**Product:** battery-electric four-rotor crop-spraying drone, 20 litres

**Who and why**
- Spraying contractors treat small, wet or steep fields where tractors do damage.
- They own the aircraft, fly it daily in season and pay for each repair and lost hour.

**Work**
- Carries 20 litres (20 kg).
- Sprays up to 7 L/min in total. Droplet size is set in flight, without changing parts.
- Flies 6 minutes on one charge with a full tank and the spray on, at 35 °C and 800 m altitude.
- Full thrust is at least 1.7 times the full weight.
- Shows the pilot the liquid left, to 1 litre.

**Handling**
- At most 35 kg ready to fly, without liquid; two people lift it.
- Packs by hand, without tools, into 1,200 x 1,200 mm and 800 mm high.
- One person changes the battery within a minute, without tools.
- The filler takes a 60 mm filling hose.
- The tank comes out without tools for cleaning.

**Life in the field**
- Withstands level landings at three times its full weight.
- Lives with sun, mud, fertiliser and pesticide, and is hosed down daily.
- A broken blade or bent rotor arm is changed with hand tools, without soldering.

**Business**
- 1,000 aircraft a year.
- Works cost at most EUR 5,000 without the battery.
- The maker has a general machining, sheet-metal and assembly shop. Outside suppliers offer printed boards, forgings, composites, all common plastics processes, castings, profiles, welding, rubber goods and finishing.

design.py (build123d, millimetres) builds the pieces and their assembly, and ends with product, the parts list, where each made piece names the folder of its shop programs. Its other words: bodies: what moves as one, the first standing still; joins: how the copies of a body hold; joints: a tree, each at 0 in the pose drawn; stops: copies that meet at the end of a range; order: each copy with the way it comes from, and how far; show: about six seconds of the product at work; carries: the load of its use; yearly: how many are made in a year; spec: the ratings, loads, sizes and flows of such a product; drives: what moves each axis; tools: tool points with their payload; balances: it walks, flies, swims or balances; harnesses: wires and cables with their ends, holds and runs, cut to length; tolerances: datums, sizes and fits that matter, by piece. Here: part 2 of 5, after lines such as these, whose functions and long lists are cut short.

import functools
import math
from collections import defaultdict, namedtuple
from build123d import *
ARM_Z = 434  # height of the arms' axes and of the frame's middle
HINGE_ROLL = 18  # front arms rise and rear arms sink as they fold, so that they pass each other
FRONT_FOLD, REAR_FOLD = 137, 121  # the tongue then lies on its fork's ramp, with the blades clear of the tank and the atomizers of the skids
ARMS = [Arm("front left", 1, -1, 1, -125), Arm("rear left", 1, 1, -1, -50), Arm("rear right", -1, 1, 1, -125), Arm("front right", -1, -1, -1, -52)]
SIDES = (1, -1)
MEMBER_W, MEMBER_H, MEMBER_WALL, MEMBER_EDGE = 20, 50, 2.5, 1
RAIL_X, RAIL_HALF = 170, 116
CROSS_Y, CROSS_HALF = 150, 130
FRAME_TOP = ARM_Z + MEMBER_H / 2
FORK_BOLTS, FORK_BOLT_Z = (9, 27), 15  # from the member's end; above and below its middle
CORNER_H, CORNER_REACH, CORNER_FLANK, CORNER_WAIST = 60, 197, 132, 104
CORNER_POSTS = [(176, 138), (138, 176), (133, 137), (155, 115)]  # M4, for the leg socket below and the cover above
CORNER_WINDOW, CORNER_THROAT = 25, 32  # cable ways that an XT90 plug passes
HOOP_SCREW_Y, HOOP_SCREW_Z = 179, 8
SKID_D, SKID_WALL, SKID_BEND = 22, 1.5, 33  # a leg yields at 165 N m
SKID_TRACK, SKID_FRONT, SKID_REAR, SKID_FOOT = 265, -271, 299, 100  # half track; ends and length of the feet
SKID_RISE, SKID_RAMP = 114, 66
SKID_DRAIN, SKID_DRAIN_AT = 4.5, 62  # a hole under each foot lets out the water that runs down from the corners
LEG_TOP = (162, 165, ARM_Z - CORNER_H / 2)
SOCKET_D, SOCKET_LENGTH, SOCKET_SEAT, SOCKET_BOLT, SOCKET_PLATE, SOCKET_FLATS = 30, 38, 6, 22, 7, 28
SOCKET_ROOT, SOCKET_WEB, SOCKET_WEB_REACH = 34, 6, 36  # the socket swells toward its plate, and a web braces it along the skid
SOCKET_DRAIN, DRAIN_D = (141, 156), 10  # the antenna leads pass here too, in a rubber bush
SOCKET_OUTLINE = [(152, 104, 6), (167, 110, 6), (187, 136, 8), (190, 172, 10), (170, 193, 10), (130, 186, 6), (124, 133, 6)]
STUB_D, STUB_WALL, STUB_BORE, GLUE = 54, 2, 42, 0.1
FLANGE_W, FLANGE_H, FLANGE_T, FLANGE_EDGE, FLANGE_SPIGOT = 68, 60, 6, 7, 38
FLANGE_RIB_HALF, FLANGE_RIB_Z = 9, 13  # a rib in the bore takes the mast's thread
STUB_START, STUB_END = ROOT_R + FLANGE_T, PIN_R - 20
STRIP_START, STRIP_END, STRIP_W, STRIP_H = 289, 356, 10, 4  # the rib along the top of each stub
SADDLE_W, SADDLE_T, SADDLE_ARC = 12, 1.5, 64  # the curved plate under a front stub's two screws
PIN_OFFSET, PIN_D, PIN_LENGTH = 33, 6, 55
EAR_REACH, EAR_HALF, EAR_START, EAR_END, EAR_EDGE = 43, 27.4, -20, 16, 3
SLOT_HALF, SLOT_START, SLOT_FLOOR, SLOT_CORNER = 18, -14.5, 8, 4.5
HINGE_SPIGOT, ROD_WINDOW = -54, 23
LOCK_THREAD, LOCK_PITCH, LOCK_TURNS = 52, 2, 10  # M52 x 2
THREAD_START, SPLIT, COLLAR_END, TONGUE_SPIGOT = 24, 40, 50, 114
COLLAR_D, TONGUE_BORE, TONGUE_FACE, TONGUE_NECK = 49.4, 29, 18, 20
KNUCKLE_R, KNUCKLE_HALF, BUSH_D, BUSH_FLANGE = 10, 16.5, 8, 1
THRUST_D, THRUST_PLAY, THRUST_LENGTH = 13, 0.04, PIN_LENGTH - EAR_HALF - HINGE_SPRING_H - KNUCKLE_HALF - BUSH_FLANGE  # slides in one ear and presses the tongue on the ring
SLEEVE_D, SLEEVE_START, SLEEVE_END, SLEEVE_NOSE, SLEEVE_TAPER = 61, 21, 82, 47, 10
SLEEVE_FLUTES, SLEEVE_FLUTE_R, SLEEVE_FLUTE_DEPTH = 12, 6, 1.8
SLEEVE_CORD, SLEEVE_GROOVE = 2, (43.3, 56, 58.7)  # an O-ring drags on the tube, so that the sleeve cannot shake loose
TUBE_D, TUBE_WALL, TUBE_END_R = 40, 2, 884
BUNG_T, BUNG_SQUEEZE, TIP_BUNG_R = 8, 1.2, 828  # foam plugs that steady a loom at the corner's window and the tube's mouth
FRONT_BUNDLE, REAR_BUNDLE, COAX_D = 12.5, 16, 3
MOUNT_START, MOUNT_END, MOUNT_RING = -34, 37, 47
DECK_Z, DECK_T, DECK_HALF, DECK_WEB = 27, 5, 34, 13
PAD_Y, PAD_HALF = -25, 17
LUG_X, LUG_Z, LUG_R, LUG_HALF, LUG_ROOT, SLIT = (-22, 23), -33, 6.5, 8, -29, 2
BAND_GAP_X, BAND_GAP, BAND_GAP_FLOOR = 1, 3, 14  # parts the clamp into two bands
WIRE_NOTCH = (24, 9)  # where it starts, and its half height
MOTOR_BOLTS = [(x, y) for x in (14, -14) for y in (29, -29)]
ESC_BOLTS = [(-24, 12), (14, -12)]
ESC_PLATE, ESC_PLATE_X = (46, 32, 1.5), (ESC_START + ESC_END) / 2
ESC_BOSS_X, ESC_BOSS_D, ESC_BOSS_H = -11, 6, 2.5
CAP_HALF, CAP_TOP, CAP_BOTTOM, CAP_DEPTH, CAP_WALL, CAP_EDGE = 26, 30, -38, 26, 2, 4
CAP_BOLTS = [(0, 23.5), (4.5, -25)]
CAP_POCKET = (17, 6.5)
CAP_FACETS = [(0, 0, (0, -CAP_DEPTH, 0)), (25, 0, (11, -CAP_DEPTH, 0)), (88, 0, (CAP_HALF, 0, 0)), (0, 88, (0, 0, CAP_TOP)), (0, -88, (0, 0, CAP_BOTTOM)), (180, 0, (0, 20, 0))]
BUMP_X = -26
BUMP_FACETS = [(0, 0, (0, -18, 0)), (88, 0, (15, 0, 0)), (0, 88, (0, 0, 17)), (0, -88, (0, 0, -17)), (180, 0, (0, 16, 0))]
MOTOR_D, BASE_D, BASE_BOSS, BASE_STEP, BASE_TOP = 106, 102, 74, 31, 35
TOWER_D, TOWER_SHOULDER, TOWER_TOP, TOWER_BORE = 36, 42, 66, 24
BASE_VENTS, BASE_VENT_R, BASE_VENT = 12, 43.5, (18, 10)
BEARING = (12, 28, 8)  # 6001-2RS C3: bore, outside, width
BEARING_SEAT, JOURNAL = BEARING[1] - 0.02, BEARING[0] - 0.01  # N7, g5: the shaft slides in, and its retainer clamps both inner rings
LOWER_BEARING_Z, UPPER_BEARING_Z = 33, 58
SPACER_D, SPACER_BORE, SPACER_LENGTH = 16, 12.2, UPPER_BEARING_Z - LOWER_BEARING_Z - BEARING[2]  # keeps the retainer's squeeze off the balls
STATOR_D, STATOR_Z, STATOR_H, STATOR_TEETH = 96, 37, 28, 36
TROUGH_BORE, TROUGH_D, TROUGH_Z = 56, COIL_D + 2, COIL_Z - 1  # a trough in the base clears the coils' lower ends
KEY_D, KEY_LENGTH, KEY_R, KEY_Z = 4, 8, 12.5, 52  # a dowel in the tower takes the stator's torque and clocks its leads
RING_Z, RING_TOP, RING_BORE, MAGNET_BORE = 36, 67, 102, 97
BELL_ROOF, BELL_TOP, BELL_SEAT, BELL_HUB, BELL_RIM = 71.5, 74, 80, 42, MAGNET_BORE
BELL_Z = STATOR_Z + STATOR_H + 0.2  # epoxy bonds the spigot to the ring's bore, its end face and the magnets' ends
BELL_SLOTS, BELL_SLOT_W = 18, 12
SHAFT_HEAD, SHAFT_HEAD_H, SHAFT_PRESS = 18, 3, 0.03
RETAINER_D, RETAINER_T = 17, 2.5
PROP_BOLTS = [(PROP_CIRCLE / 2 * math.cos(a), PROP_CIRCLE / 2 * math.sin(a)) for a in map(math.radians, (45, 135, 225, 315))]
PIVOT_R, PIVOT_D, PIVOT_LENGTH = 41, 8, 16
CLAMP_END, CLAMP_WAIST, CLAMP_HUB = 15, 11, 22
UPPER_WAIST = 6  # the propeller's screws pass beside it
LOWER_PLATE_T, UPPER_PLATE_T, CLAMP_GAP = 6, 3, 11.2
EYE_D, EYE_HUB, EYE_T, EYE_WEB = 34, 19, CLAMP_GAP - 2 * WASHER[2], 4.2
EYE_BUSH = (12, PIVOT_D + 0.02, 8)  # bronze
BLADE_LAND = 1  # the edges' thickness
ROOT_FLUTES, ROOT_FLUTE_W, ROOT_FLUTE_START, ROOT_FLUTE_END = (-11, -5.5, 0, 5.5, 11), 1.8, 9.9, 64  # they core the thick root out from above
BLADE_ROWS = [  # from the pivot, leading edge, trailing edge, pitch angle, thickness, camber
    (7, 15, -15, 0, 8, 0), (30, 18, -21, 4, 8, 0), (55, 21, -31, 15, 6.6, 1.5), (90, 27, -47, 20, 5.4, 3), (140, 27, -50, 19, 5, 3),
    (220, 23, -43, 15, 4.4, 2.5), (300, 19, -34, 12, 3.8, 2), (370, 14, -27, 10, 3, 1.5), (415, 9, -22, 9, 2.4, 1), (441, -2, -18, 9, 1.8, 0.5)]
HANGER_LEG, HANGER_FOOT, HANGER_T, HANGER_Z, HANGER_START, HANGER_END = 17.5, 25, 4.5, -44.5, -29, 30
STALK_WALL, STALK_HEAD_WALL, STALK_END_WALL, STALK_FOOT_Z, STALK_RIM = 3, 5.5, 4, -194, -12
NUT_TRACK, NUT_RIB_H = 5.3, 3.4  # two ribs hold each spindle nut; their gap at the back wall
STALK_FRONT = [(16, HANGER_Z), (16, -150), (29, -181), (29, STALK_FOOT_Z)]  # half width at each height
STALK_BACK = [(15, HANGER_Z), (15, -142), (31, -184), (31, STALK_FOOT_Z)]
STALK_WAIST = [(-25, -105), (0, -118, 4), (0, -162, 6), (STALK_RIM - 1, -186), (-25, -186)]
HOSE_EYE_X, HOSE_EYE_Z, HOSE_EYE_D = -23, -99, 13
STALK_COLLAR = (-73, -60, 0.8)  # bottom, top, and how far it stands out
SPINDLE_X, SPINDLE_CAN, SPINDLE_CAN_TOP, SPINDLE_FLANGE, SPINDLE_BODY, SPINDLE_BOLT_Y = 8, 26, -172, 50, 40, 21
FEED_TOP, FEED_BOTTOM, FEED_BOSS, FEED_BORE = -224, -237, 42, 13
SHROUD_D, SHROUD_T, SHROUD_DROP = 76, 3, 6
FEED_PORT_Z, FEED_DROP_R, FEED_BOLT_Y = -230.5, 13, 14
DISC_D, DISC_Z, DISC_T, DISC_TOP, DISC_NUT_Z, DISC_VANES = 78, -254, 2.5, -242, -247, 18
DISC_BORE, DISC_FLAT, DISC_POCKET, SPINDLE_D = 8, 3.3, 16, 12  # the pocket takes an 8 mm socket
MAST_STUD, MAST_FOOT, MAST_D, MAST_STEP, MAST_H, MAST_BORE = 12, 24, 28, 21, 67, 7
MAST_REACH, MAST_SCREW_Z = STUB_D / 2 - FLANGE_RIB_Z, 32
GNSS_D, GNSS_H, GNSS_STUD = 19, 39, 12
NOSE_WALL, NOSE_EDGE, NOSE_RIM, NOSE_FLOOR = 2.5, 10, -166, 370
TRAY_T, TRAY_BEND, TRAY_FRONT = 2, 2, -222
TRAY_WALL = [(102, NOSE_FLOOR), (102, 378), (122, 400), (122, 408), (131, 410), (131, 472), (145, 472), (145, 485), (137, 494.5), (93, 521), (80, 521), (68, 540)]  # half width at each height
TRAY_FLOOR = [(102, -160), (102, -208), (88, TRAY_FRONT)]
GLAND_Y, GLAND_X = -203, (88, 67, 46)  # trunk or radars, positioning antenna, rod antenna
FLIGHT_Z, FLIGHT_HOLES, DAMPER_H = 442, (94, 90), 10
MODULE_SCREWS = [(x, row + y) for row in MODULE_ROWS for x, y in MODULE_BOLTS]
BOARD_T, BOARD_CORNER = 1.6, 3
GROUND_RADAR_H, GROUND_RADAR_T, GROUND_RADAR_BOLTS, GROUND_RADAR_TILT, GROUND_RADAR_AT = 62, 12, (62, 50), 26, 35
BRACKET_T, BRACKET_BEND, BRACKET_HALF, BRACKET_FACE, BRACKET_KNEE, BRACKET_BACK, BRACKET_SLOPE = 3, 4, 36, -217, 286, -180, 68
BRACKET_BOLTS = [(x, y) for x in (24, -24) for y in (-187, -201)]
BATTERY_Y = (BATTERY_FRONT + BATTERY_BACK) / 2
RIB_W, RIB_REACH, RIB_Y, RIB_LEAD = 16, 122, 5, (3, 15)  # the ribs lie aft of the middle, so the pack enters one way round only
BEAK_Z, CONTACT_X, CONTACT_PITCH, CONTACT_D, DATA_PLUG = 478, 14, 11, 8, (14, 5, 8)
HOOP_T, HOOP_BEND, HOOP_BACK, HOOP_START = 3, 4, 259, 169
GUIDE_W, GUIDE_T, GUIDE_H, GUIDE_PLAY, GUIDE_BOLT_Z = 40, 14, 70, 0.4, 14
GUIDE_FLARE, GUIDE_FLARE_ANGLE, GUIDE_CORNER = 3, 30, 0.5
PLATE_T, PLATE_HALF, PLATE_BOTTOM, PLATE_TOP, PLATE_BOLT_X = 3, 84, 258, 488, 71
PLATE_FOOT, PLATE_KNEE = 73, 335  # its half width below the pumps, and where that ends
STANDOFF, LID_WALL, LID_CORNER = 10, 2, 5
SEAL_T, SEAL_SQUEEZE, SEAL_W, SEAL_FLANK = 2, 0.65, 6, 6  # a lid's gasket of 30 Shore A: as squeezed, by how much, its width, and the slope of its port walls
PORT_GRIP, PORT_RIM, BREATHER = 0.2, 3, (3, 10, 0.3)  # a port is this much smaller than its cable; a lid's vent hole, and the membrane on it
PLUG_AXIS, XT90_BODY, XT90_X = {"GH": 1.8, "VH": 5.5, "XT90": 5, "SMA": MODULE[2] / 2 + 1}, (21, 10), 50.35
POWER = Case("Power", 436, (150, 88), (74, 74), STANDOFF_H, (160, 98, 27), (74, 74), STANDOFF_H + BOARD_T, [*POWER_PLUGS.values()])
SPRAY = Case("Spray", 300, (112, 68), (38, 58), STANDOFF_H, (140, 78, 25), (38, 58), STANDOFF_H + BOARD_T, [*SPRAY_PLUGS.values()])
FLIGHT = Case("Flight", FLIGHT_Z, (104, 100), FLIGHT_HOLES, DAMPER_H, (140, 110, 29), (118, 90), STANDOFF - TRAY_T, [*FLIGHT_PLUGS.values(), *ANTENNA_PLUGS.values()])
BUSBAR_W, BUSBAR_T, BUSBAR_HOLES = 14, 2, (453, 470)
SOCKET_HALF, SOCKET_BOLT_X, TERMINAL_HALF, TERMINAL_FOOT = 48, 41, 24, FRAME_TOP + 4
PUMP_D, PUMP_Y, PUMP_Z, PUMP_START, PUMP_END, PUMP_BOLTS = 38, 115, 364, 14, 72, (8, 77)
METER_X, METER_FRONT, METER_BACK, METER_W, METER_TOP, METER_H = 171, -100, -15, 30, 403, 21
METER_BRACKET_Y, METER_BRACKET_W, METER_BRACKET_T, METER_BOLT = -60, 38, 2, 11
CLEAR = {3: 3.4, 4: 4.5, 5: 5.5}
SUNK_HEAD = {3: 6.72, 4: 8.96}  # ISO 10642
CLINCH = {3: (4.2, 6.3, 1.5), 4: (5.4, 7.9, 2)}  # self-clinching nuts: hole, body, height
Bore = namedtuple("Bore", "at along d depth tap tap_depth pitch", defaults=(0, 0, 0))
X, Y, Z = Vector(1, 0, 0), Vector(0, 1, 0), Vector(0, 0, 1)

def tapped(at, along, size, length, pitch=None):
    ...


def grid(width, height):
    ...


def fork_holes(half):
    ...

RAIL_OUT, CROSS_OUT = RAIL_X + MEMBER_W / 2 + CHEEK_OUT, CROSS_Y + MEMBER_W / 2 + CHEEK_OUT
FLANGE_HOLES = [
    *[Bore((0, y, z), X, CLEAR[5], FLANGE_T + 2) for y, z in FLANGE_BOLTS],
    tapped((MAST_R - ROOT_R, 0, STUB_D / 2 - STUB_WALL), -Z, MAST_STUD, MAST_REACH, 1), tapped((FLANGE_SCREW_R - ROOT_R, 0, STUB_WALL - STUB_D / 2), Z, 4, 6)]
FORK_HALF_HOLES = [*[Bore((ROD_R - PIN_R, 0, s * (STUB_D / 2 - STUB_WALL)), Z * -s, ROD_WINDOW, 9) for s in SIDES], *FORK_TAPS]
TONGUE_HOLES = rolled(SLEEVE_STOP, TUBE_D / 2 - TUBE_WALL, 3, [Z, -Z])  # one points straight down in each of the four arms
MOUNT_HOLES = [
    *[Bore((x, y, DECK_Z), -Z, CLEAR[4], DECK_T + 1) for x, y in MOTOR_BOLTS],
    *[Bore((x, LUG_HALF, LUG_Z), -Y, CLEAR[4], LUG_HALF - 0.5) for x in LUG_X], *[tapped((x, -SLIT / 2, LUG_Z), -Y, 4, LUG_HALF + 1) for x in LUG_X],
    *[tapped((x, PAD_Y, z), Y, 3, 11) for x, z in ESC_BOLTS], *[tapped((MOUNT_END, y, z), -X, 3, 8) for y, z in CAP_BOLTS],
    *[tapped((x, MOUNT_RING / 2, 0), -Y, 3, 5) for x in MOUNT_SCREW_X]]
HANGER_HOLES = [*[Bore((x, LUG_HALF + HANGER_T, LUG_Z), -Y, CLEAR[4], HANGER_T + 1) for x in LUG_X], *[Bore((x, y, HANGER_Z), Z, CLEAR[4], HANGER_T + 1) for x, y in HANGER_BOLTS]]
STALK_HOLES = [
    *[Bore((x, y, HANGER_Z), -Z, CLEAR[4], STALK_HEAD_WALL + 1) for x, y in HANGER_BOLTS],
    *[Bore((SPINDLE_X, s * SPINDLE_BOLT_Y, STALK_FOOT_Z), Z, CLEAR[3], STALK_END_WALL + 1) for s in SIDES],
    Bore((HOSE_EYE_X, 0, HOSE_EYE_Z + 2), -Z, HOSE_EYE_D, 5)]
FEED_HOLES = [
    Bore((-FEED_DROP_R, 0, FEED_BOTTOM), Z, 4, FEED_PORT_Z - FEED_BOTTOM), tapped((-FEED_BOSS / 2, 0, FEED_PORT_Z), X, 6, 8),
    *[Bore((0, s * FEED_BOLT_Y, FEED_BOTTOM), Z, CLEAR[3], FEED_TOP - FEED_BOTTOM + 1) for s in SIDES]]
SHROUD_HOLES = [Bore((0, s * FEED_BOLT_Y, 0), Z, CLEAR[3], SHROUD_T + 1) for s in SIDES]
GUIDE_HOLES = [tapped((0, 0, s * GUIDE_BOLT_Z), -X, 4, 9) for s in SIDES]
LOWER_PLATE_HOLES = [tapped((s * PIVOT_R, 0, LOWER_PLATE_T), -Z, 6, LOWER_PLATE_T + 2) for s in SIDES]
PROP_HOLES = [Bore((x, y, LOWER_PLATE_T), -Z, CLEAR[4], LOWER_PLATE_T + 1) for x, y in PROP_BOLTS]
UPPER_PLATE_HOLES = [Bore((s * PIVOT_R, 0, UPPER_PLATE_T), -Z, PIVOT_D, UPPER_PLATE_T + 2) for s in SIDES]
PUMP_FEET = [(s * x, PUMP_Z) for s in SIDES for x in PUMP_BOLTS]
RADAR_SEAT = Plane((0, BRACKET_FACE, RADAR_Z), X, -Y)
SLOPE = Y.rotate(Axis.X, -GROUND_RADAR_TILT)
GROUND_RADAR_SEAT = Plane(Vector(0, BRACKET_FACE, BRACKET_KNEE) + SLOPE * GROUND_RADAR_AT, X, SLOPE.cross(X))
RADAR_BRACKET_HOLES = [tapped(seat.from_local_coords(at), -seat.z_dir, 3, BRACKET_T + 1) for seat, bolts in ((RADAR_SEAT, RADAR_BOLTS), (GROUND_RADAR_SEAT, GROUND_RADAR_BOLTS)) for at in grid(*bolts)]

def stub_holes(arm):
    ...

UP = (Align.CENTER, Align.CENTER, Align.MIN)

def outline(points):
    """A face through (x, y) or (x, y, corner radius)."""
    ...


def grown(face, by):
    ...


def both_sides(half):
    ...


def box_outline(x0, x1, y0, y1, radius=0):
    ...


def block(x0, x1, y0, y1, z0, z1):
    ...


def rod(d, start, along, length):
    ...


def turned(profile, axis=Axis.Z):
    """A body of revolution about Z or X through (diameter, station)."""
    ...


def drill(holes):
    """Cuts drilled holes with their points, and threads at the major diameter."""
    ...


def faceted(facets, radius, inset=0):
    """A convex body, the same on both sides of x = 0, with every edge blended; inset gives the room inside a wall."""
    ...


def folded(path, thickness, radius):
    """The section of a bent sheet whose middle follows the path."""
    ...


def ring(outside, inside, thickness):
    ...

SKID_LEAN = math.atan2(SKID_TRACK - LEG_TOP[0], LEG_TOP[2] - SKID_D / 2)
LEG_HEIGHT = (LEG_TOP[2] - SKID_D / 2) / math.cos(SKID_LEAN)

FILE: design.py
def skid_plane(side):
    return Plane((side * SKID_TRACK, 0, SKID_D / 2), Y, Y.cross(Vector(-side * math.sin(SKID_LEAN), 0, math.cos(SKID_LEAN))))


def leg(end):
    """Top and downward direction of the front (-1) or rear (1) leg, in the skid's plane."""
    top = Vector(end * LEG_TOP[1], LEG_HEIGHT)
    return top, (Vector(SKID_REAR if end > 0 else SKID_FRONT, 0) - top).normalized()


def skid_path():
    rise, ends = SKID_RISE / math.cos(SKID_LEAN), [top + down * SOCKET_SEAT for top, down in map(leg, (-1, 1))]
    front, rear = SKID_FRONT + SKID_FOOT, SKID_REAR - SKID_FOOT
    return [ends[0], *map(Vector, [(SKID_FRONT, 0), (front, 0), (front + SKID_RAMP, rise), (rear - SKID_RAMP, rise), (rear, 0), (SKID_REAR, 0)]), ends[1]]


SKID_HOLES = [
    *[Bore(top + down * SOCKET_BOLT + Z * SKID_D / 2, -Z, CLEAR[4], SKID_D + 1) for top, down in map(leg, SIDES)],
    *[Bore((x, -SKID_D / 2, 0), Y, SKID_DRAIN, SKID_WALL + 2) for x in (SKID_FRONT + SKID_DRAIN_AT, SKID_REAR - SKID_DRAIN_AT)]]


def make_skid():
    with BuildPart() as skid:
        with BuildLine() as path:
            FilletPolyline(*skid_path(), radius=SKID_BEND)
        with BuildSketch(Plane(skid_path()[0], Z, leg(-1)[1])):
            Circle(SKID_D / 2)
            Circle(SKID_D / 2 - SKID_WALL, mode=Mode.SUBTRACT)
        sweep(path=path.wire())
        drill(SKID_HOLES)
    return skid.part


def socket_axis(side, end):
    """z runs down the leg from the socket's origin, x along its cross bolt."""
    plane = skid_plane(side)
    return Plane((0, 0, 0), plane.z_dir * side, plane.from_local_coords(leg(end)[1]) - plane.origin)


def socket_holes(side, end):
    axis = socket_axis(side, end)
    return [Bore(axis.from_local_coords((SOCKET_D / 2 + 1, 0, SOCKET_BOLT)), -axis.x_dir, CLEAR[4], SOCKET_D + 2),
            *[Bore((side * (x - LEG_TOP[0]), end * (y - LEG_TOP[1]), 0), -Z, d, SOCKET_PLATE + 1) for x, y, d in [(*SOCKET_DRAIN, DRAIN_D), *[(*post, CLEAR[4]) for post in CORNER_POSTS]]]]


def leg_socket(side, end, drilled=True):
    axis = socket_axis(side, end)
    top = outline([(side * (x - LEG_TOP[0]), end * (y - LEG_TOP[1]), r) for x, y, r in SOCKET_OUTLINE])
    with BuildPart() as socket:
        extrude(top, SOCKET_PLATE / -axis.z_dir.Z, axis.z_dir)
        add(axis * turned([(0, -10), (SOCKET_ROOT, -10), (SOCKET_D, SOCKET_LENGTH, 1), (0, SOCKET_LENGTH)]))
        toe, heel = Y * -end * SOCKET_WEB_REACH, axis.z_dir * (SOCKET_LENGTH - 4)
        web = Face(Wire.make_polygon([(0, 0, 0), toe, toe + axis.z_dir * SOCKET_PLATE, heel + axis.y_dir * math.copysign(SOCKET_D / 2 - 1, axis.y_dir.dot(toe)), heel]))
        extrude(web, SOCKET_WEB / 2, both=True)
        add(axis * turned([(0, -11), (SKID_D - 2.2, -11), (SKID_D - 1.6, SOCKET_SEAT), (SKID_D + 0.25, SOCKET_SEAT), (SKID_D + 0.8, SOCKET_LENGTH - 1), (SKID_D + 2, SOCKET_LENGTH), (0, SOCKET_LENGTH)]), mode=Mode.SUBTRACT)
        for s in SIDES:  # flats under the bolt's head and nut
            flat = [(s * (SOCKET_FLATS / 2 - (z - SOCKET_BOLT) / 100), z) for z in (SOCKET_BOLT - 5, SOCKET_LENGTH)]
            extrude(axis * (Plane.XZ * outline(flat + [(s * SOCKET_ROOT / 2, z) for _, z in flat[::-1]])), 9, both=True, mode=Mode.SUBTRACT)
        split(bisect_by=Plane.XY, keep=Keep.BOTTOM)
        if drilled:
            drill(socket_holes(side, end))
    return socket.part


def make_front_left_socket():
    return leg_socket(1, -1)


def make_front_right_socket():
    return leg_socket(-1, -1)


def make_rear_left_socket():
    return leg_socket(1, 1)


def make_rear_right_socket():
    return leg_socket(-1, 1)


# ---------------------------------------------------------------- arm
STUB_SPIGOT, TUBE_SPIGOT = STUB_D - 2 * (STUB_WALL + GLUE), TUBE_D - 2 * (TUBE_WALL + GLUE)
FLANGE_END, FLANGE_MOUTH = FLANGE_T + FLANGE_SPIGOT, 11  # the rib is bored back from the mouth, where the loom enters
FLANGE_TURNED = [(STUB_SPIGOT - 2, FLANGE_END), (STUB_SPIGOT, FLANGE_END - 1), (STUB_SPIGOT, FLANGE_T), (92, FLANGE_T)]
FORK_INBOARD = [(STUB_SPIGOT - 2, HINGE_SPIGOT), (STUB_SPIGOT, HINGE_SPIGOT + 1), (STUB_SPIGOT, EAR_START), (104, EAR_START)]
FORK_OUTBOARD = [(LOCK_THREAD - 2.6, SPLIT), (LOCK_THREAD, SPLIT - 1.3), (LOCK_THREAD, EAR_END), (104, EAR_END)]
FORK_RELIEF = (LOCK_THREAD - 3, THREAD_START - 4, THREAD_START)
TONGUE_TURNED = [(TUBE_SPIGOT - 2, TONGUE_SPIGOT), (TUBE_SPIGOT, TONGUE_SPIGOT - 1), (TUBE_SPIGOT, COLLAR_END), (COLLAR_D - 1.4, COLLAR_END), (COLLAR_D, COLLAR_END - 0.7), (COLLAR_D, TONGUE_NECK), (2 * PIN_OFFSET, EAR_END), (96, EAR_END)]
SLEEVE_OUTSIDE = [(SLEEVE_NOSE, SLEEVE_END), (SLEEVE_D + 1, SLEEVE_END - SLEEVE_TAPER), (SLEEVE_D + 1, SLEEVE_START + 2), (SLEEVE_D - 3, SLEEVE_START)]
SLEEVE_RELIEF = (LOCK_THREAD + 0.5, SPLIT, SPLIT + 4)
SLEEVE_PILOT, SLEEVE_BORE = LOCK_THREAD - LOCK_PITCH, TUBE_D + 0.4


def flange_section():
    with BuildSketch() as section:
        RectangleRounded(FLANGE_W, FLANGE_H, FLANGE_EDGE)
        Circle(STUB_BORE / 2, mode=Mode.SUBTRACT)
        add(box_outline(-FLANGE_RIB_HALF, FLANGE_RIB_HALF, FLANGE_RIB_Z, FLANGE_H / 2 - 1, 2))
    return section.face()


def make_root_flange():
    with BuildPart() as flange:
        with BuildSketch(Plane.YZ):
            add(flange_section())
        extrude(amount=FLANGE_END)
        add(turned([(0, FLANGE_END), *FLANGE_TURNED, (92, 0), (0, 0)], Axis.X), mode=Mode.INTERSECT)
        add(rod(STUB_BORE, (0, 0, 0), X, FLANGE_MOUTH), mode=Mode.SUBTRACT)
        drill(FLANGE_HOLES)
    return flange.part


def stub_tube(arm):
    with BuildPart() as tube:
        with BuildSketch(Plane.YZ):
            Circle(STUB_D / 2)
            Circle(STUB_D / 2 - STUB_WALL, mode=Mode.SUBTRACT)
        extrude(amount=STUB_END - STUB_START)
        drill(stub_holes(arm))
    return tube.part


def make_front_left_stub():
    return stub_tube(ARMS[0])


def make_rear_left_stub():
    return stub_tube(ARMS[1])


def make_rear_right_stub():
    return stub_tube(ARMS[2])


def make_front_right_stub():
    return stub_tube(ARMS[3])


def strip_section():
    with BuildSketch() as section:
        add(outline(both_sides([(STRIP_W / 2, STUB_D / 4), (STRIP_W / 2, STUB_D / 2 + STRIP_H, 2)])))
        Circle(STUB_D / 2, mode=Mode.SUBTRACT)
    return section.face()


def make_stub_strip():
    with BuildPart() as strip:
        extrude(Plane.YZ * strip_section(), STRIP_END - STRIP_START)
    return strip.part


def make_stub_saddle():
    with BuildPart() as saddle:
        revolve(Rot(-SADDLE_ARC / 2, 0, 0) * box_outline(-SADDLE_W / 2, SADDLE_W / 2, STUB_D / 2, STUB_D / 2 + SADDLE_T), Axis.X, SADDLE_ARC)
        drill([Bore((0, 0, 0), Y.rotate(Axis.X, s * HINGE_ROLL), CLEAR[4], STUB_D) for s in SIDES])
    return saddle.part


def keyhole_section(outside, bore, half):
    """A tube with a lug along one side, as both hinge halves are extruded."""
    with BuildSketch() as section:
        Circle(outside / 2)
        add(outline([(0, -half), (EAR_REACH, -half, EAR_EDGE if half > KNUCKLE_HALF else 0.5), (EAR_REACH, half, EAR_EDGE if half > KNUCKLE_HALF else 0.5), (0, half)]))
        Circle(bore / 2, mode=Mode.SUBTRACT)
    return section.face()


FORK_SLOT = [(SPLIT + 9, SLOT_HALF), (SLOT_START, SLOT_HALF, SLOT_CORNER), (SLOT_START, -SLOT_HALF, SLOT_CORNER), (SPLIT + 9, -SLOT_HALF)]


def hinge_fork(fold):
    """The back of its slot is a ramp, which stops the tongue at the given fold."""
    with BuildPart() as fork:
        extrude(Plane.YZ.offset(HINGE_SPIGOT) * keyhole_section(2 * EAR_HALF, STUB_BORE, EAR_HALF), SPLIT - HINGE_SPIGOT)
        add(turned([(0, HINGE_SPIGOT), *FORK_INBOARD, *FORK_OUTBOARD[::-1], (0, SPLIT)], Axis.X), mode=Mode.INTERSECT)
        root, start, end = FORK_RELIEF
        add(turned([(root, start), (60, start), (60, end), (root, end)], Axis.X), mode=Mode.SUBTRACT)
        extrude(Plane.XZ.offset(-SLOT_FLOOR) * outline(FORK_SLOT), -EAR_REACH, mode=Mode.SUBTRACT)
        add(Pos(0, PIN_OFFSET) * Rot(0, 0, fold) * block(0, 30, 0, KNUCKLE_R, -SLOT_HALF, SLOT_HALF), mode=Mode.SUBTRACT)
        with Locations((0, PIN_OFFSET, EAR_HALF)):
            CounterBoreHole(PIN_D / 2, THRUST_D / 2, EAR_HALF)
        drill(FORK_HALF_HOLES)
    return fork.part


def make_hinge_fork():
    return hinge_fork(FRONT_FOLD)


def make_rear_hinge_fork():
    return hinge_fork(REAR_FOLD)


def make_thrust_sleeve():
    return ring(THRUST_D - THRUST_PLAY, PIN_D, THRUST_LENGTH)


def make_hinge_tongue():
    with BuildPart() as tongue:
        extrude(Plane.YZ.offset(-KNUCKLE_R) * keyhole_section(COLLAR_D + 0.6, TONGUE_BORE, KNUCKLE_HALF), TONGUE_SPIGOT + KNUCKLE_R)
        add(turned([(0, TONGUE_SPIGOT), *TONGUE_TURNED, (96, -KNUCKLE_R), (0, -KNUCKLE_R)], Axis.X), mode=Mode.INTERSECT)
        add(block(-20, SPLIT, -30, TONGUE_FACE, -30, 30), mode=Mode.SUBTRACT)
        with BuildSketch():
            add(box_outline(-20, 0, TONGUE_FACE - 1, EAR_REACH + 1))
            add(outline([(1, TONGUE_FACE), (-KNUCKLE_R, TONGUE_FACE, KNUCKLE_R), (-KNUCKLE_R, EAR_REACH, KNUCKLE_R), (1, EAR_REACH)]), mode=Mode.SUBTRACT)
        extrude(amount=30, both=True, mode=Mode.SUBTRACT)
        with Locations((0, PIN_OFFSET)):
            Hole(BUSH_D / 2)
        drill(TONGUE_HOLES)
    return tongue.part


def sleeve_section():
    with BuildSketch() as section:
        Circle(SLEEVE_D / 2)
        with PolarLocations(SLEEVE_D / 2 + SLEEVE_FLUTE_R - SLEEVE_FLUTE_DEPTH, SLEEVE_FLUTES, 15):
            Circle(SLEEVE_FLUTE_R, mode=Mode.SUBTRACT)
        Circle(SLEEVE_BORE / 2 - 1, mode=Mode.SUBTRACT)
    return section.face()


def make_lock_sleeve():
    root, start, end = SLEEVE_RELIEF
    inside = [(LOCK_THREAD, SLEEVE_START), (LOCK_THREAD, start), (root, start), (root, end), (SLEEVE_PILOT, end), (SLEEVE_PILOT, COLLAR_END), (SLEEVE_BORE + 1, COLLAR_END), (SLEEVE_BORE, COLLAR_END + 0.5), (SLEEVE_BORE, SLEEVE_END)]
    with BuildPart() as sleeve:
        extrude(Plane.YZ.offset(SLEEVE_START) * sleeve_section(), SLEEVE_END - SLEEVE_START)
        add(turned(SLEEVE_OUTSIDE + inside, Axis.X), mode=Mode.INTERSECT)
        root, start, end = SLEEVE_GROOVE
        add(rod(root, (start, 0, 0), X, end - start), mode=Mode.SUBTRACT)
    return sleeve.part


def bung(bore, bundle):
    """It is slit to its hole and goes over the laid loom."""
    return ring(bore + BUNG_SQUEEZE, bundle, BUNG_T)


def make_front_root_bung():
    return bung(CORNER_WINDOW, FRONT_BUNDLE)


def make_rear_root_bung():
    return bung(CORNER_WINDOW, REAR_BUNDLE)


def make_tip_bung():
    return bung(TUBE_D - 2 * TUBE_WALL, FRONT_BUNDLE)


MAST_OUTSIDE = [(MAST_STUD - 1.4, -MAST_REACH), (MAST_STUD, 0.7 - MAST_REACH), (MAST_STUD, 0), (MAST_FOOT, 0), (MAST_FOOT, MAST_STEP - 2), (MAST_D, MAST_STEP), (MAST_D, MAST_H - 1), (MAST_D - 2, MAST_H)]
MAST_RELIEF = (MAST_STUD - 1.5, -2, 0)
MAST_SOCKET = tapped((0, 0, MAST_H), -Z, GNSS_STUD, 10, 1)
MAST_SCREW = tapped((MAST_D / 2, 0, MAST_SCREW_Z), -X, 3, 6)


def make_antenna_mast():
    root, start, end = MAST_RELIEF
    with BuildPart() as mast:
        add(turned([(MAST_BORE, -MAST_REACH), *MAST_OUTSIDE, (MAST_BORE, MAST_H)]))
        add(turned([(root, start), (20, start), (20, end), (root, end)]), mode=Mode.SUBTRACT)
        drill([MAST_SOCKET, MAST_SCREW])
    return mast.part


# ---------------------------------------------------------------- motor pod
def mount_section():
    under, foot = DECK_Z - DECK_T, LUG_Z - LUG_R - 0.5
    with BuildSketch() as section:
        Circle(MOUNT_RING / 2)
        add(outline(both_sides([(DECK_HALF, DECK_Z, 1), (DECK_HALF, under, 1), (DECK_WEB, under, 1.5), (DECK_WEB, 0)])))
        add(box_outline(PAD_Y, 0, -PAD_HALF, PAD_HALF, 1))
        add(box_outline(-LUG_HALF, LUG_HALF, foot, 0, 0.5))
        Circle(TUBE_D / 2, mode=Mode.SUBTRACT)
    return section.face()


LUG_EDGE = [(MOUNT_START - 8, LUG_ROOT), *[p for x in LUG_X for p in ((x - LUG_R, LUG_ROOT, 4.5), (x - LUG_R, LUG_Z - LUG_R, 5.5), (x + LUG_R, LUG_Z - LUG_R, 5.5), (x + LUG_R, LUG_ROOT, 4.5))], (MOUNT_END + 8, LUG_ROOT)]
NOTCH_EDGE = [(MOUNT_END + 8, -WIRE_NOTCH[1]), (WIRE_NOTCH[0], -WIRE_NOTCH[1], 5), (WIRE_NOTCH[0], WIRE_NOTCH[1], 5), (MOUNT_END + 8, WIRE_NOTCH[1])]


def make_motor_mount():
    with BuildPart() as mount:
        extrude(Plane.YZ.offset(MOUNT_START) * mount_section(), MOUNT_END - MOUNT_START)
        extrude(Plane.XZ * outline(LUG_EDGE + [(MOUNT_END + 8, -50), (MOUNT_START - 8, -50)]), LUG_HALF + 1, both=True, mode=Mode.SUBTRACT)
        extrude(Plane.XZ * outline(NOTCH_EDGE), 1 - PAD_Y, mode=Mode.SUBTRACT)
        add(block(MOUNT_START, MOUNT_END, -SLIT / 2, SLIT / 2, -50, 0), mode=Mode.SUBTRACT)
        add(block(BAND_GAP_X - BAND_GAP / 2, BAND_GAP_X + BAND_GAP / 2, BAND_GAP_FLOOR, DECK_HALF, -TUBE_D / 2, TUBE_D / 2), mode=Mode.SUBTRACT)
        drill(MOUNT_HOLES)
    return mount.part


@functools.cache
def pod_cap_body(inset=0):
    """Its face looks along -y; the bump on its side covers the controller's leads."""
    with BuildPart() as body:
        add(faceted(CAP_FACETS, CAP_EDGE, inset))
        add(Pos(BUMP_X, 0, 0) * faceted(BUMP_FACETS, CAP_EDGE, inset))
        for _, z in CAP_BOLTS:
            with BuildSketch(Plane((0, inset - CAP_WALL, z), X, -Y)):
                SlotOverall(CAP_POCKET[0] + 2 * inset, CAP_POCKET[1] + 2 * inset)
            extrude(amount=CAP_DEPTH + 1, taper=-0.7, mode=Mode.SUBTRACT)
    return body.part


def make_pod_cap():
    with BuildPart() as cap:
        add(pod_cap_body())
        add(pod_cap_body(CAP_WALL), mode=Mode.SUBTRACT)
        split(bisect_by=Plane.XZ)
        drill([Bore((x, 1, z), -Y, CLEAR[3], CAP_WALL + 2) for x, z in CAP_BOLTS])
    return cap.part

def make_controller_plate():
    length, height, thickness = ESC_PLATE
    with BuildPart() as plate:
        with BuildSketch():
            with Locations((ESC_PLATE_X, 0)):
                Rectangle(length, height)
            with Locations(*ESC_BOLTS):
                Circle(CLEAR[3] / 2, mode=Mode.SUBTRACT)
        extrude(amount=thickness)
        for z, mode in ((thickness, Mode.ADD), (0, Mode.SUBTRACT)):
            with Locations((ESC_BOSS_X, 0, z)):
                Cone(ESC_BOSS_D / 2 + ESC_BOSS_H, ESC_BOSS_D / 2, ESC_BOSS_H, align=UP, mode=mode)
    return plate.part


# ---------------------------------------------------------------- motor
BASE_UNDER = [(BASE_BOSS - 1, DECK_Z), (BASE_BOSS, DECK_Z + 0.5), (BASE_BOSS, BASE_STEP), (BASE_D - 2, BASE_STEP), (BASE_D, BASE_STEP + 1)]
BASE_OVER = [(TOWER_D - 2.1, TOWER_TOP), (TOWER_D - 0.1, TOWER_TOP - 1), (TOWER_D - 0.1, STATOR_Z), (TOWER_SHOULDER, STATOR_Z), (TOWER_SHOULDER, BASE_TOP), (BASE_D, BASE_TOP)]
BASE_UPPER_SEAT = [(BEARING[1] + 1, TOWER_TOP), (BEARING_SEAT, TOWER_TOP - 0.5), (BEARING_SEAT, UPPER_BEARING_Z), (TOWER_BORE, UPPER_BEARING_Z)]
BASE_LOWER_SEAT = [(BEARING[1] + 1, DECK_Z), (BEARING_SEAT, DECK_Z + 0.5), (BEARING_SEAT, LOWER_BEARING_Z + BEARING[2]), (TOWER_BORE, LOWER_BEARING_Z + BEARING[2])]
BASE_HOLES = [tapped((x, y, DECK_Z), Z, 4, TROUGH_Z - DECK_Z + 2) for x, y in MOTOR_BOLTS]
KEY_HOLE = Bore((-TOWER_D / 2, 0, KEY_Z), X, KEY_D, KEY_LENGTH)


def make_motor_base():
    with BuildPart() as base:
        add(turned(BASE_UNDER + BASE_OVER[::-1] + BASE_UPPER_SEAT + BASE_LOWER_SEAT[::-1]))
        with BuildSketch(Plane.XY.offset(TROUGH_Z)):
            Circle(TROUGH_D / 2)
            Circle(TROUGH_BORE / 2, mode=Mode.SUBTRACT)
        extrude(amount=BASE_TOP - TROUGH_Z, mode=Mode.SUBTRACT)
        with BuildSketch(Plane.XY.offset(DECK_Z)):
            with PolarLocations(BASE_VENT_R, BASE_VENTS):
                SlotOverall(*BASE_VENT, rotation=90)
        extrude(amount=BASE_TOP - DECK_Z, mode=Mode.SUBTRACT)
        drill([*BASE_HOLES, KEY_HOLE])
    return base.part


BELL_OVER = [(SHAFT_HEAD + 0.4, BELL_SEAT), (BELL_HUB - 1, BELL_SEAT), (BELL_HUB, BELL_SEAT - 0.5), (BELL_HUB, BELL_TOP), (MOTOR_D - 2, BELL_TOP), (MOTOR_D, BELL_TOP - 1)]
BELL_SPIGOT = [(RING_BORE - 0.7, BELL_Z), (RING_BORE - 0.1, BELL_Z + 0.3), (RING_BORE - 0.1, RING_TOP), (MOTOR_D, RING_TOP)]
BELL_NOSE = 16.6  # bears on the upper bearing's inner ring only
BELL_HOLES = [tapped((x, y, BELL_SEAT), -Z, 4, BELL_SEAT - BELL_ROOF + 2) for x, y in PROP_BOLTS]


def make_motor_bell():
    under = [(BELL_RIM, BELL_Z), (BELL_RIM, BELL_ROOF), (BELL_NOSE, BELL_ROOF), (BELL_NOSE, TOWER_TOP), (BEARING[0], TOWER_TOP), (BEARING[0], BELL_SEAT - 0.5), (BEARING[0] + 1, BELL_SEAT)]
    with BuildPart() as bell:
        add(turned(BELL_OVER[1:] + BELL_SPIGOT[::-1] + under))
        with BuildSketch(Plane.XY.offset(BELL_Z)):
            with PolarLocations(BELL_RIM / 2 + 3, BELL_SLOTS):
                Rectangle(16, BELL_SLOT_W)
        extrude(amount=BELL_ROOF - BELL_Z, mode=Mode.SUBTRACT)
        drill(BELL_HOLES)
    return bell.part


SHAFT_END = LOWER_BEARING_Z + 0.6
SHAFT_OUTSIDE = [(BEARING[0] - 1, SHAFT_END), (JOURNAL, SHAFT_END + 0.8), (JOURNAL, TOWER_TOP), (BEARING[0] + SHAFT_PRESS, TOWER_TOP + 0.2), (BEARING[0] + SHAFT_PRESS, BELL_SEAT), (SHAFT_HEAD, BELL_SEAT), (SHAFT_HEAD, BELL_SEAT + SHAFT_HEAD_H)]
SHAFT_HOLE = tapped((0, 0, SHAFT_END), Z, 5, 12)


def make_motor_shaft():
    with BuildPart() as shaft:
        add(turned([(0, SHAFT_END), *SHAFT_OUTSIDE, (0, BELL_SEAT + SHAFT_HEAD_H)]))
        drill([SHAFT_HOLE])
    return shaft.part


def make_bearing_spacer():
    return ring(SPACER_D, SPACER_BORE, SPACER_LENGTH)


def make_bearing_retainer():
    return ring(RETAINER_D, CLEAR[5], RETAINER_T)


# ---------------------------------------------------------------- propeller
def clamp_outline(hub):
    waist = CLAMP_WAIST if hub else UPPER_WAIST
    with BuildSketch() as plate:
        Rectangle(2 * PIVOT_R, 2 * waist)
        with GridLocations(2 * PIVOT_R, 0, 2, 1):
            Circle(CLAMP_END)
        if hub:
            Circle(CLAMP_HUB)
            Circle(SHAFT_HEAD / 2 + 0.1, mode=Mode.SUBTRACT)
        fillet([v for v in plate.vertices() if abs(abs(v.Y) - waist) < 0.01], 8)
    return plate.face()


def clamp_plate(hub, thickness, holes):
    with BuildPart() as plate:
        extrude(clamp_outline(hub), thickness)
        drill(holes)
        if hub:  # the blades swing over these screws' heads
            with Locations(*[hole.at for hole in PROP_HOLES]):
                CounterSinkHole(CLEAR[4] / 2, SUNK_HEAD[4] / 2, counter_sink_angle=90)
    return plate.part


def make_lower_clamp_plate():
    return clamp_plate(True, LOWER_PLATE_T, LOWER_PLATE_HOLES)


def make_upper_clamp_plate():
    return clamp_plate(False, UPPER_PLATE_T, UPPER_PLATE_HOLES)


def blade_edges(row, hand):
    """The middles of the leading and the trailing edge."""
    x, lead, trail, pitch = row[:4]
    return [Vector(x, hand * y, y * math.tan(math.radians(pitch))) for y in (lead, trail)]


def blade_section(row, hand):
    (nose, tail), (thickness, camber) = blade_edges(row, hand), row[4:]
    fullness = (1, 1.5, 0.3) if camber else (1.15, 1.15, 1.15)
    skins = []
    for side in SIDES:
        rises = [0, *(side * f * (thickness - BLADE_LAND) / 2 + c * camber for f, c in zip(fullness, (0.2, 1.6, 1.3))), 0]
        skins.append(Edge.make_bezier(*[nose + (tail - nose) * u + Z * (rise + side * BLADE_LAND / 2) for u, rise in zip((0, 0.03, 0.4, 0.8, 1), rises)]))
    top, under = skins
    return Wire([top, Edge.make_line(top @ 1, under @ 1), under, Edge.make_line(under @ 0, top @ 0)])


def aerofoil(hand):
    return Solid.make_loft([blade_section(row, hand) for row in BLADE_ROWS])


def root_flute(y, hand):
    """Its floor starts beside the hub, in the blade's middle, and runs out with the twist."""
    pitch, thickness, camber = BLADE_ROWS[2][3:]
    start = Vector(math.sqrt(ROOT_FLUTE_START ** 2 - min(abs(y), 7) ** 2), hand * y, 0)
    end = Vector(ROOT_FLUTE_END, hand * y, y * math.tan(math.radians(pitch)) + camber)
    floor = Plane((start + end) / 2, end - start, (end - start).cross(Y)) * centred((end - start).length, ROOT_FLUTE_W, 0.7)
    return Solid.make_loft([floor.outer_wire(), (Pos(0, 0, 2 * thickness) * grown(floor, 0.4)).outer_wire()], ruled=True)


def blade(hand):
    with BuildPart() as part:
        add(aerofoil(hand))
        half = [(EYE_BUSH[0] - 0.04, EYE_T / 2), (EYE_HUB, EYE_T / 2), (EYE_HUB + 0.4, EYE_WEB / 2, 0.5), (EYE_D - 7.2, EYE_WEB / 2, 0.5), (EYE_D - 6.9, EYE_T / 2), (EYE_D - 0.4, EYE_T / 2, 1)]
        add(turned(half + [(EYE_D, 0)] + [(p[0], -p[1], *p[2:]) for p in half[::-1]]))
        add([root_flute(y, hand) for y in ROOT_FLUTES], mode=Mode.SUBTRACT)
    return part.part


def make_ccw_blade():
    return blade(1)


def make_cw_blade():
    return blade(-1)


# ---------------------------------------------------------------- atomizer
def hanger_section():
    out = LUG_HALF + HANGER_T
    return outline([(out, HANGER_Z, 1), (out, HANGER_Z + HANGER_LEG, 1), (LUG_HALF, HANGER_Z + HANGER_LEG, 0.5), (LUG_HALF, HANGER_Z + HANGER_T, 0.5), (out - HANGER_FOOT, HANGER_Z + HANGER_T, 1), (out - HANGER_FOOT, HANGER_Z, 0.5)])


def make_stalk_hanger():
    with BuildPart() as hanger:
        extrude(Plane.YZ.offset(HANGER_START) * hanger_section(), HANGER_END - HANGER_START)
        drill(HANGER_HOLES)
    return hanger.part


def stalk_body(inset=0):
    """A tapering box that is open toward the aircraft."""
    ends = {HANGER_Z: -1, STALK_FOOT_Z: 1}
    walls = {HANGER_Z: STALK_HEAD_WALL, STALK_FOOT_Z: STALK_END_WALL}

    def front(x, draft):
        return Plane.YZ.offset(x) * outline(both_sides([(y - inset - draft, z + ends.get(z, 0) * (walls.get(z, 0) + draft - 0.3 if inset else 0), 4.5 - inset) for y, z in STALK_FRONT]))

    with BuildPart() as body:
        loft([front(STALK_RIM - inset, 0), front(STALK_BACK[-1][0] + 1, 0.6)], ruled=True)
        extrude(Plane.XZ * outline([(x - inset, z) for x, z in STALK_BACK] + [(-30, STALK_FOOT_Z), (-30, HANGER_Z)]), 40, both=True, mode=Mode.INTERSECT)
    return body.part


def make_atomizer_stalk(drilled=True):
    with BuildPart() as stalk:
        add(stalk_body())
        low, high, proud = STALK_COLLAR
        half = STALK_FRONT[0][0] + proud
        extrude(Plane.YZ.offset(STALK_RIM) * box_outline(-half, half, low, high), STALK_BACK[0][0] + proud - STALK_RIM, taper=0.8)
        add(stalk_body(STALK_WALL), mode=Mode.SUBTRACT)
        extrude(Plane.XZ * outline(STALK_WAIST), 40, both=True, mode=Mode.SUBTRACT)
        slot = SPINDLE_CAN / 2 + 0.3
        extrude(Plane.XY.offset(STALK_FOOT_Z) * outline([(-25, -slot - 0.6), (SPINDLE_X + slot, -slot, slot - 1), (SPINDLE_X + slot, slot, slot - 1), (-25, slot + 0.6)]), STALK_END_WALL + 1, mode=Mode.SUBTRACT)
        back_wall = Plane.YZ.offset(STALK_BACK[-1][0] - 2)
        for s in SIDES:
            for near, far in ((-NUT_TRACK / 2, -5.2), (NUT_TRACK / 2, 6)):
                rib = back_wall * box_outline(s * (SPINDLE_BOLT_Y + near), s * (SPINDLE_BOLT_Y + far), STALK_FOOT_Z + 2, STALK_FOOT_Z + STALK_END_WALL + NUT_RIB_H)
                extrude(rib, SPINDLE_X - 4 - back_wall.origin.X, taper=0.6)
        with BuildPart():
            tip, root = HOSE_EYE_X - 10, STALK_BACK[0][0] - 1
            extrude(Plane.XZ * outline([(tip, HOSE_EYE_Z - 1), (root, HOSE_EYE_Z - 1.5), (root, HOSE_EYE_Z + 1.5), (tip, HOSE_EYE_Z + 1)]), STALK_FRONT[0][0] - 2, both=True)
            extrude(outline([(tip, -9, 6), (STALK_RIM, -12), (STALK_RIM, -17), (root, -17), (root, 17), (STALK_RIM, 17), (STALK_RIM, 12), (tip, 9, 6)]), STALK_FOOT_Z, mode=Mode.INTERSECT)
        if drilled:
            drill(STALK_HOLES)
    return stalk.part


FEED_OUTSIDE = [(FEED_BOSS - 1, FEED_TOP), (FEED_BOSS, FEED_TOP - 0.5), (FEED_BOSS, FEED_BOTTOM)]


def make_feed_cover():
    with BuildPart() as cover:
        add(turned([(FEED_BORE, FEED_TOP), *FEED_OUTSIDE, (FEED_BORE, FEED_BOTTOM)]))
        drill(FEED_HOLES)
    return cover.part


def make_disc_shroud(drilled=True):
    with BuildPart() as shroud:
        add(ring(SHROUD_D, FEED_BORE, SHROUD_T))
        with Locations((-FEED_DROP_R, 0)):
            Hole(SHROUD_DROP / 2)
        if drilled:
            with Locations(*[Plane(hole.at, z_dir=-Z) for hole in SHROUD_HOLES]):
                CounterSinkHole(CLEAR[3] / 2, SUNK_HEAD[3] / 2, counter_sink_angle=90)
    return shroud.part


def make_spray_disc():
    """The liquid runs outward in the grooves between its vanes."""
    floor = DISC_Z + DISC_T
    with BuildPart() as disc:
        add(turned([(0, DISC_TOP), (DISC_POCKET + 4, DISC_TOP, 2), (DISC_POCKET + 5.5, floor, 1.5), (DISC_D - 0.3, floor), (DISC_D, DISC_Z), (DISC_POCKET + 0.4, DISC_Z), (DISC_POCKET, DISC_NUT_Z), (0, DISC_NUT_Z)]))
        with PolarLocations(0, DISC_VANES):
            add(Solid.extrude_taper(Plane.XY.offset(floor) * box_outline(FEED_DROP_R + 3, DISC_D / 2 - 0.5, -0.9, 0.9), Z * (DISC_TOP - floor), 1))
        with BuildSketch(Plane.XY.offset(DISC_NUT_Z)):
            Circle(DISC_BORE / 2 + 0.05)
            add(box_outline(DISC_FLAT + 0.05, 9, -5, 5), mode=Mode.SUBTRACT)
        extrude(amount=DISC_TOP - DISC_NUT_Z, mode=Mode.SUBTRACT)
    return disc.part


# ---------------------------------------------------------------- sheet metal; each path is the middle of the sheet
TRAY_PATH = [(-CROSS_OUT - TRAY_T / 2, TRAY_WALL[-1][1]), (-CROSS_OUT - TRAY_T / 2, NOSE_FLOOR + TRAY_T / 2), (TRAY_FRONT, NOSE_FLOOR + TRAY_T / 2)]


def make_electronics_tray():
    with BuildPart() as tray:
        extrude(Plane.YZ * folded(TRAY_PATH, TRAY_T, TRAY_BEND), 140, both=True)
        extrude(Plane.XZ * outline(both_sides(TRAY_WALL)), 250, mode=Mode.INTERSECT)
        for side in SIDES:
            (x0, y0), (x1, y1) = TRAY_FLOOR[1:]
            extrude(Plane.XY.offset(NOSE_FLOOR) * outline([(side * x0, y0), (side * x1, y1), (side * x0, y1)]), TRAY_T, mode=Mode.SUBTRACT)
        drill([Bore((x, NOSE_RIM, ARM_Z + z), Y, CLEAR[5], TRAY_T) for x, z in fork_holes(CROSS_HALF)])
        drill([Bore((s * x, GLAND_Y, NOSE_FLOOR), Z, 12.3, TRAY_T) for x in GLAND_X for s in SIDES])
        drill([Bore((x, y, NOSE_FLOOR), Z, CLEAR[4], TRAY_T) for x, y in BRACKET_BOLTS])
        drill([Bore((x, NOSE_RIM, FLIGHT_Z + z), Y, CLINCH[3][0], TRAY_T) for x, z in grid(*FLIGHT_HOLES) + grid(*FLIGHT.wells)])
    return tray.part


BRACKET_CORNER = (BRACKET_FACE + BRACKET_T / 2, BRACKET_KNEE + BRACKET_T / 2 * math.tan(math.radians(45 - GROUND_RADAR_TILT / 2)))
BRACKET_PATH = [(BRACKET_BACK, NOSE_FLOOR - BRACKET_T / 2), (BRACKET_CORNER[0], NOSE_FLOOR - BRACKET_T / 2), BRACKET_CORNER, (BRACKET_CORNER[0] + SLOPE.Y * BRACKET_SLOPE, BRACKET_CORNER[1] + SLOPE.Z * BRACKET_SLOPE)]


def make_radar_bracket(drilled=True):
    with BuildPart() as bracket:
        extrude(Plane.YZ * folded(BRACKET_PATH, BRACKET_T, BRACKET_BEND), BRACKET_HALF, both=True)
        drill([Bore(seat.origin, -seat.z_dir, 22, BRACKET_T) for seat in (RADAR_SEAT, GROUND_RADAR_SEAT)])  # for the radars' leads
        drill([Bore((x, y, NOSE_FLOOR), -Z, CLINCH[4][0], BRACKET_T) for x, y in BRACKET_BOLTS])
        if drilled:
            drill(RADAR_BRACKET_HOLES)
    return bracket.part


HOOP_PATH = both_sides([(CORNER_FLANK - HOOP_T / 2, HOOP_START), (CORNER_FLANK - HOOP_T / 2, HOOP_BACK - HOOP_T / 2)])


def make_battery_hoop():
    with BuildPart() as hoop:
        extrude(folded(HOOP_PATH, HOOP_T, HOOP_BEND), MEMBER_H / 2, both=True)
        for side in SIDES:
            drill([Bore((side * CORNER_FLANK, HOOP_SCREW_Y, s * HOOP_SCREW_Z), X * -side, CLEAR[5], HOOP_T) for s in SIDES])
            drill([Bore((side * CORNER_FLANK, BATTERY_Y + RIB_Y, s * GUIDE_BOLT_Z), X * -side, CLEAR[4], HOOP_T) for s in SIDES])
        drill([Bore((0, HOOP_BACK, 0), -Y, 10.5, HOOP_T)])
    return hoop.part


GUIDE_FLOOR, GUIDE_SLOT = RIB_REACH + GUIDE_PLAY - CORNER_FLANK + HOOP_T, RIB_W / 2 + GUIDE_PLAY
GUIDE_FLARE_H = GUIDE_FLARE / math.tan(math.radians(GUIDE_FLARE_ANGLE))


def guide_section():
    """x counts from the hoop's inner face."""
    side = [(0, GUIDE_W / 2, 0.5), (-GUIDE_T, GUIDE_W / 2, 2), (-GUIDE_T, GUIDE_SLOT, 2), (GUIDE_FLOOR, GUIDE_SLOT, GUIDE_CORNER)]
    return outline(side + [(x, -y, r) for x, y, r in side[::-1]])


def make_battery_guide():
    top, foot = MEMBER_H / 2, MEMBER_H / 2 - GUIDE_FLARE_H
    with BuildPart() as guide:
        extrude(Plane.XY.offset(top) * guide_section(), -GUIDE_H)
        loft([Plane.XY.offset(z) * box_outline(-2 * GUIDE_T - more, GUIDE_FLOOR + more, -GUIDE_SLOT - more, GUIDE_SLOT + more, GUIDE_CORNER + more) for z, more in ((foot, 0), (top, GUIDE_FLARE))], ruled=True, mode=Mode.SUBTRACT)
        extrude(Plane.XZ * outline([(-GUIDE_T, foot), (GUIDE_FLARE - GUIDE_T, top), (-GUIDE_T, top)]), GUIDE_W, both=True, mode=Mode.SUBTRACT)
        drill(GUIDE_HOLES)
    return guide.part


METER_PATH = [(RAIL_X + (MEMBER_W + METER_BRACKET_T) / 2, FRAME_TOP), (RAIL_X + (MEMBER_W + METER_BRACKET_T) / 2, METER_TOP + METER_BRACKET_T / 2), (RAIL_X - MEMBER_W / 2, METER_TOP + METER_BRACKET_T / 2)]


def make_meter_bracket():
    with BuildPart() as bracket:
        extrude(Plane.XZ * folded(METER_PATH, METER_BRACKET_T, METER_BRACKET_T), METER_BRACKET_W / 2, both=True)
        drill([Bore((RAIL_OUT, s * METER_BOLT, ARM_Z + FORK_BOLT_Z), -X, CLEAR[4], 5) for s in SIDES])
        drill([Bore((METER_X, s * METER_BOLT, METER_TOP), Z, CLINCH[3][0], METER_BRACKET_T) for s in SIDES])
    return bracket.part


STANDOFFS = [(x, case.z + z) for case in (POWER, SPRAY) for x, z in grid(*case.holes)]


def terminal_block(z, play):
    """The outline of the battery socket's terminal block, with heights counted from z."""
    return box_outline(-TERMINAL_HALF - play, TERMINAL_HALF + play, TERMINAL_FOOT - play - z, BEAK_Z + play - z)


def make_pump_plate():
    """Hangs on the rear member and carries both pumps and two boards; the socket's terminals reach through its window. Its y is the aircraft's height."""
    with BuildPart() as plate:
        with BuildSketch():
            add(outline(both_sides([(PLATE_FOOT, PLATE_BOTTOM, 6), (PLATE_FOOT, PLATE_KNEE, 6), (PLATE_HALF, PUMP_Z - 16, 6), (PLATE_HALF, PLATE_TOP, 6)])))
            add(terminal_block(0, 0.5), mode=Mode.SUBTRACT)
            for places, d in ((STANDOFFS, CLINCH[3][0]), (PUMP_FEET, CLINCH[4][0]), ([(x, ARM_Z + z) for x, z in grid(2 * PLATE_BOLT_X, 2 * FORK_BOLT_Z)], CLEAR[4])):
                with Locations(*places):
                    Circle(d / 2, mode=Mode.SUBTRACT)
        extrude(amount=PLATE_T)
    return plate.part


def make_busbar():
    low, high = BUSBAR_HOLES
    with BuildPart() as bar:
        with BuildSketch():
            add(box_outline(-BUSBAR_W / 2, BUSBAR_W / 2, -7, high - low + 7, 2))
            with Locations((0, 0), (0, high - low)):
                Circle(CLEAR[4] / 2, mode=Mode.SUBTRACT)
        extrude(amount=BUSBAR_T)
    return bar.part


# ---------------------------------------------------------------- boards and their lids
def centred(width, height, radius):
    return box_outline(-width / 2, width / 2, -height / 2, height / 2, radius)


def board_outline(case):
    """The power board is notched round the socket's terminal block."""
    (x, y), notch = (size / 2 for size in case.board), TERMINAL_HALF + 1
    corners = [(x, -y, BOARD_CORNER), (x, y, BOARD_CORNER)]
    return outline(both_sides(corners + [(notch, y, 1.5), (notch, TERMINAL_FOOT - 1 - case.z, 1.5)] if case is POWER else corners))


def board(case, *holes):
    with BuildPart() as bare:
        with BuildSketch():
            add(board_outline(case))
            for d, places in ((3.2, grid(*case.holes)), *holes):
                with Locations(*places):
                    Circle(d / 2, mode=Mode.SUBTRACT)
        extrude(amount=BOARD_T)
    return bare.part


TERMINALS = [(s * CONTACT_X, BUSBAR_HOLES[0] - POWER.z) for s in SIDES]


def make_power_board():
    return board(POWER, (4.3, TERMINALS))


def make_spray_board():
    return board(SPRAY)


def make_flight_board():
    return board(FLIGHT, (3.2, MODULE_SCREWS))


def wall_plane(case, heading):
    """The middle of one of the lid's side walls: z looks outward, and y up from the sheet."""
    out = X.rotate(Axis.Z, heading)
    return Plane(out * (case.lid[heading % 180 != 0] - LID_WALL) / 2, Z.cross(out), out)


def port_at(case, plug):
    """Where a plug's cable crosses the wall, in the wall's plane."""
    return wall_plane(case, plug.heading).x_dir.dot(Vector(plug.x, plug.y)), case.lift + BOARD_T + PLUG_AXIS[plug.series]


def port_size(plug):
    return (plug.cable.d, plug.cable.d) if plug.cable else XT90_BODY


def port_hole(case, plug, length=SEAL_W):
    """It grips a cable's jacket, or the moulded body of an XT90 plug."""
    width, height = (size - PORT_GRIP for size in port_size(plug))
    plane = wall_plane(case, plug.heading).offset(-SEAL_W / 2 - 0.5)
    section = Face(Wire.make_circle(width / 2)) if plug.cable else centred(width, height, 0.5)
    return Solid.extrude(plane * (Pos(port_at(case, plug)) * section), plane.z_dir * (length + 1))


def port_walls(case, more):
    """The raised stretches of a gasket that its ports lie in, each as a face in the middle of the lid's wall."""
    walls = []
    for heading in sorted({plug.heading for plug in case.plugs}):
        ports = [(*port_at(case, plug), *port_size(plug)) for plug in case.plugs if plug.heading == heading]
        start, end = min(u - w / 2 for u, _, w, _ in ports) - 1.5 - more, max(u + w / 2 for u, _, w, _ in ports) + 1.5 + more
        top = max(v + h / 2 for _, v, _, h in ports) + PORT_RIM + more
        flank = top * math.tan(math.radians(SEAL_FLANK))
        walls.append(wall_plane(case, heading) * outline([(start - flank, 0), (end + flank, 0), (end, top, 2 + more), (start, top, 2 + more)]))
    return walls


def lid_body(case, inset=0):
    width, height, depth = case.lid
    with BuildPart() as body:
        extrude(Plane.XY.offset(SEAL_T) * centred(width - 2 * inset, height - 2 * inset, LID_CORNER - inset), depth - SEAL_T - inset, taper=1.5)
        fillet(body.edges().group_by(Axis.Z)[-1], 3 - inset)
    return body.part
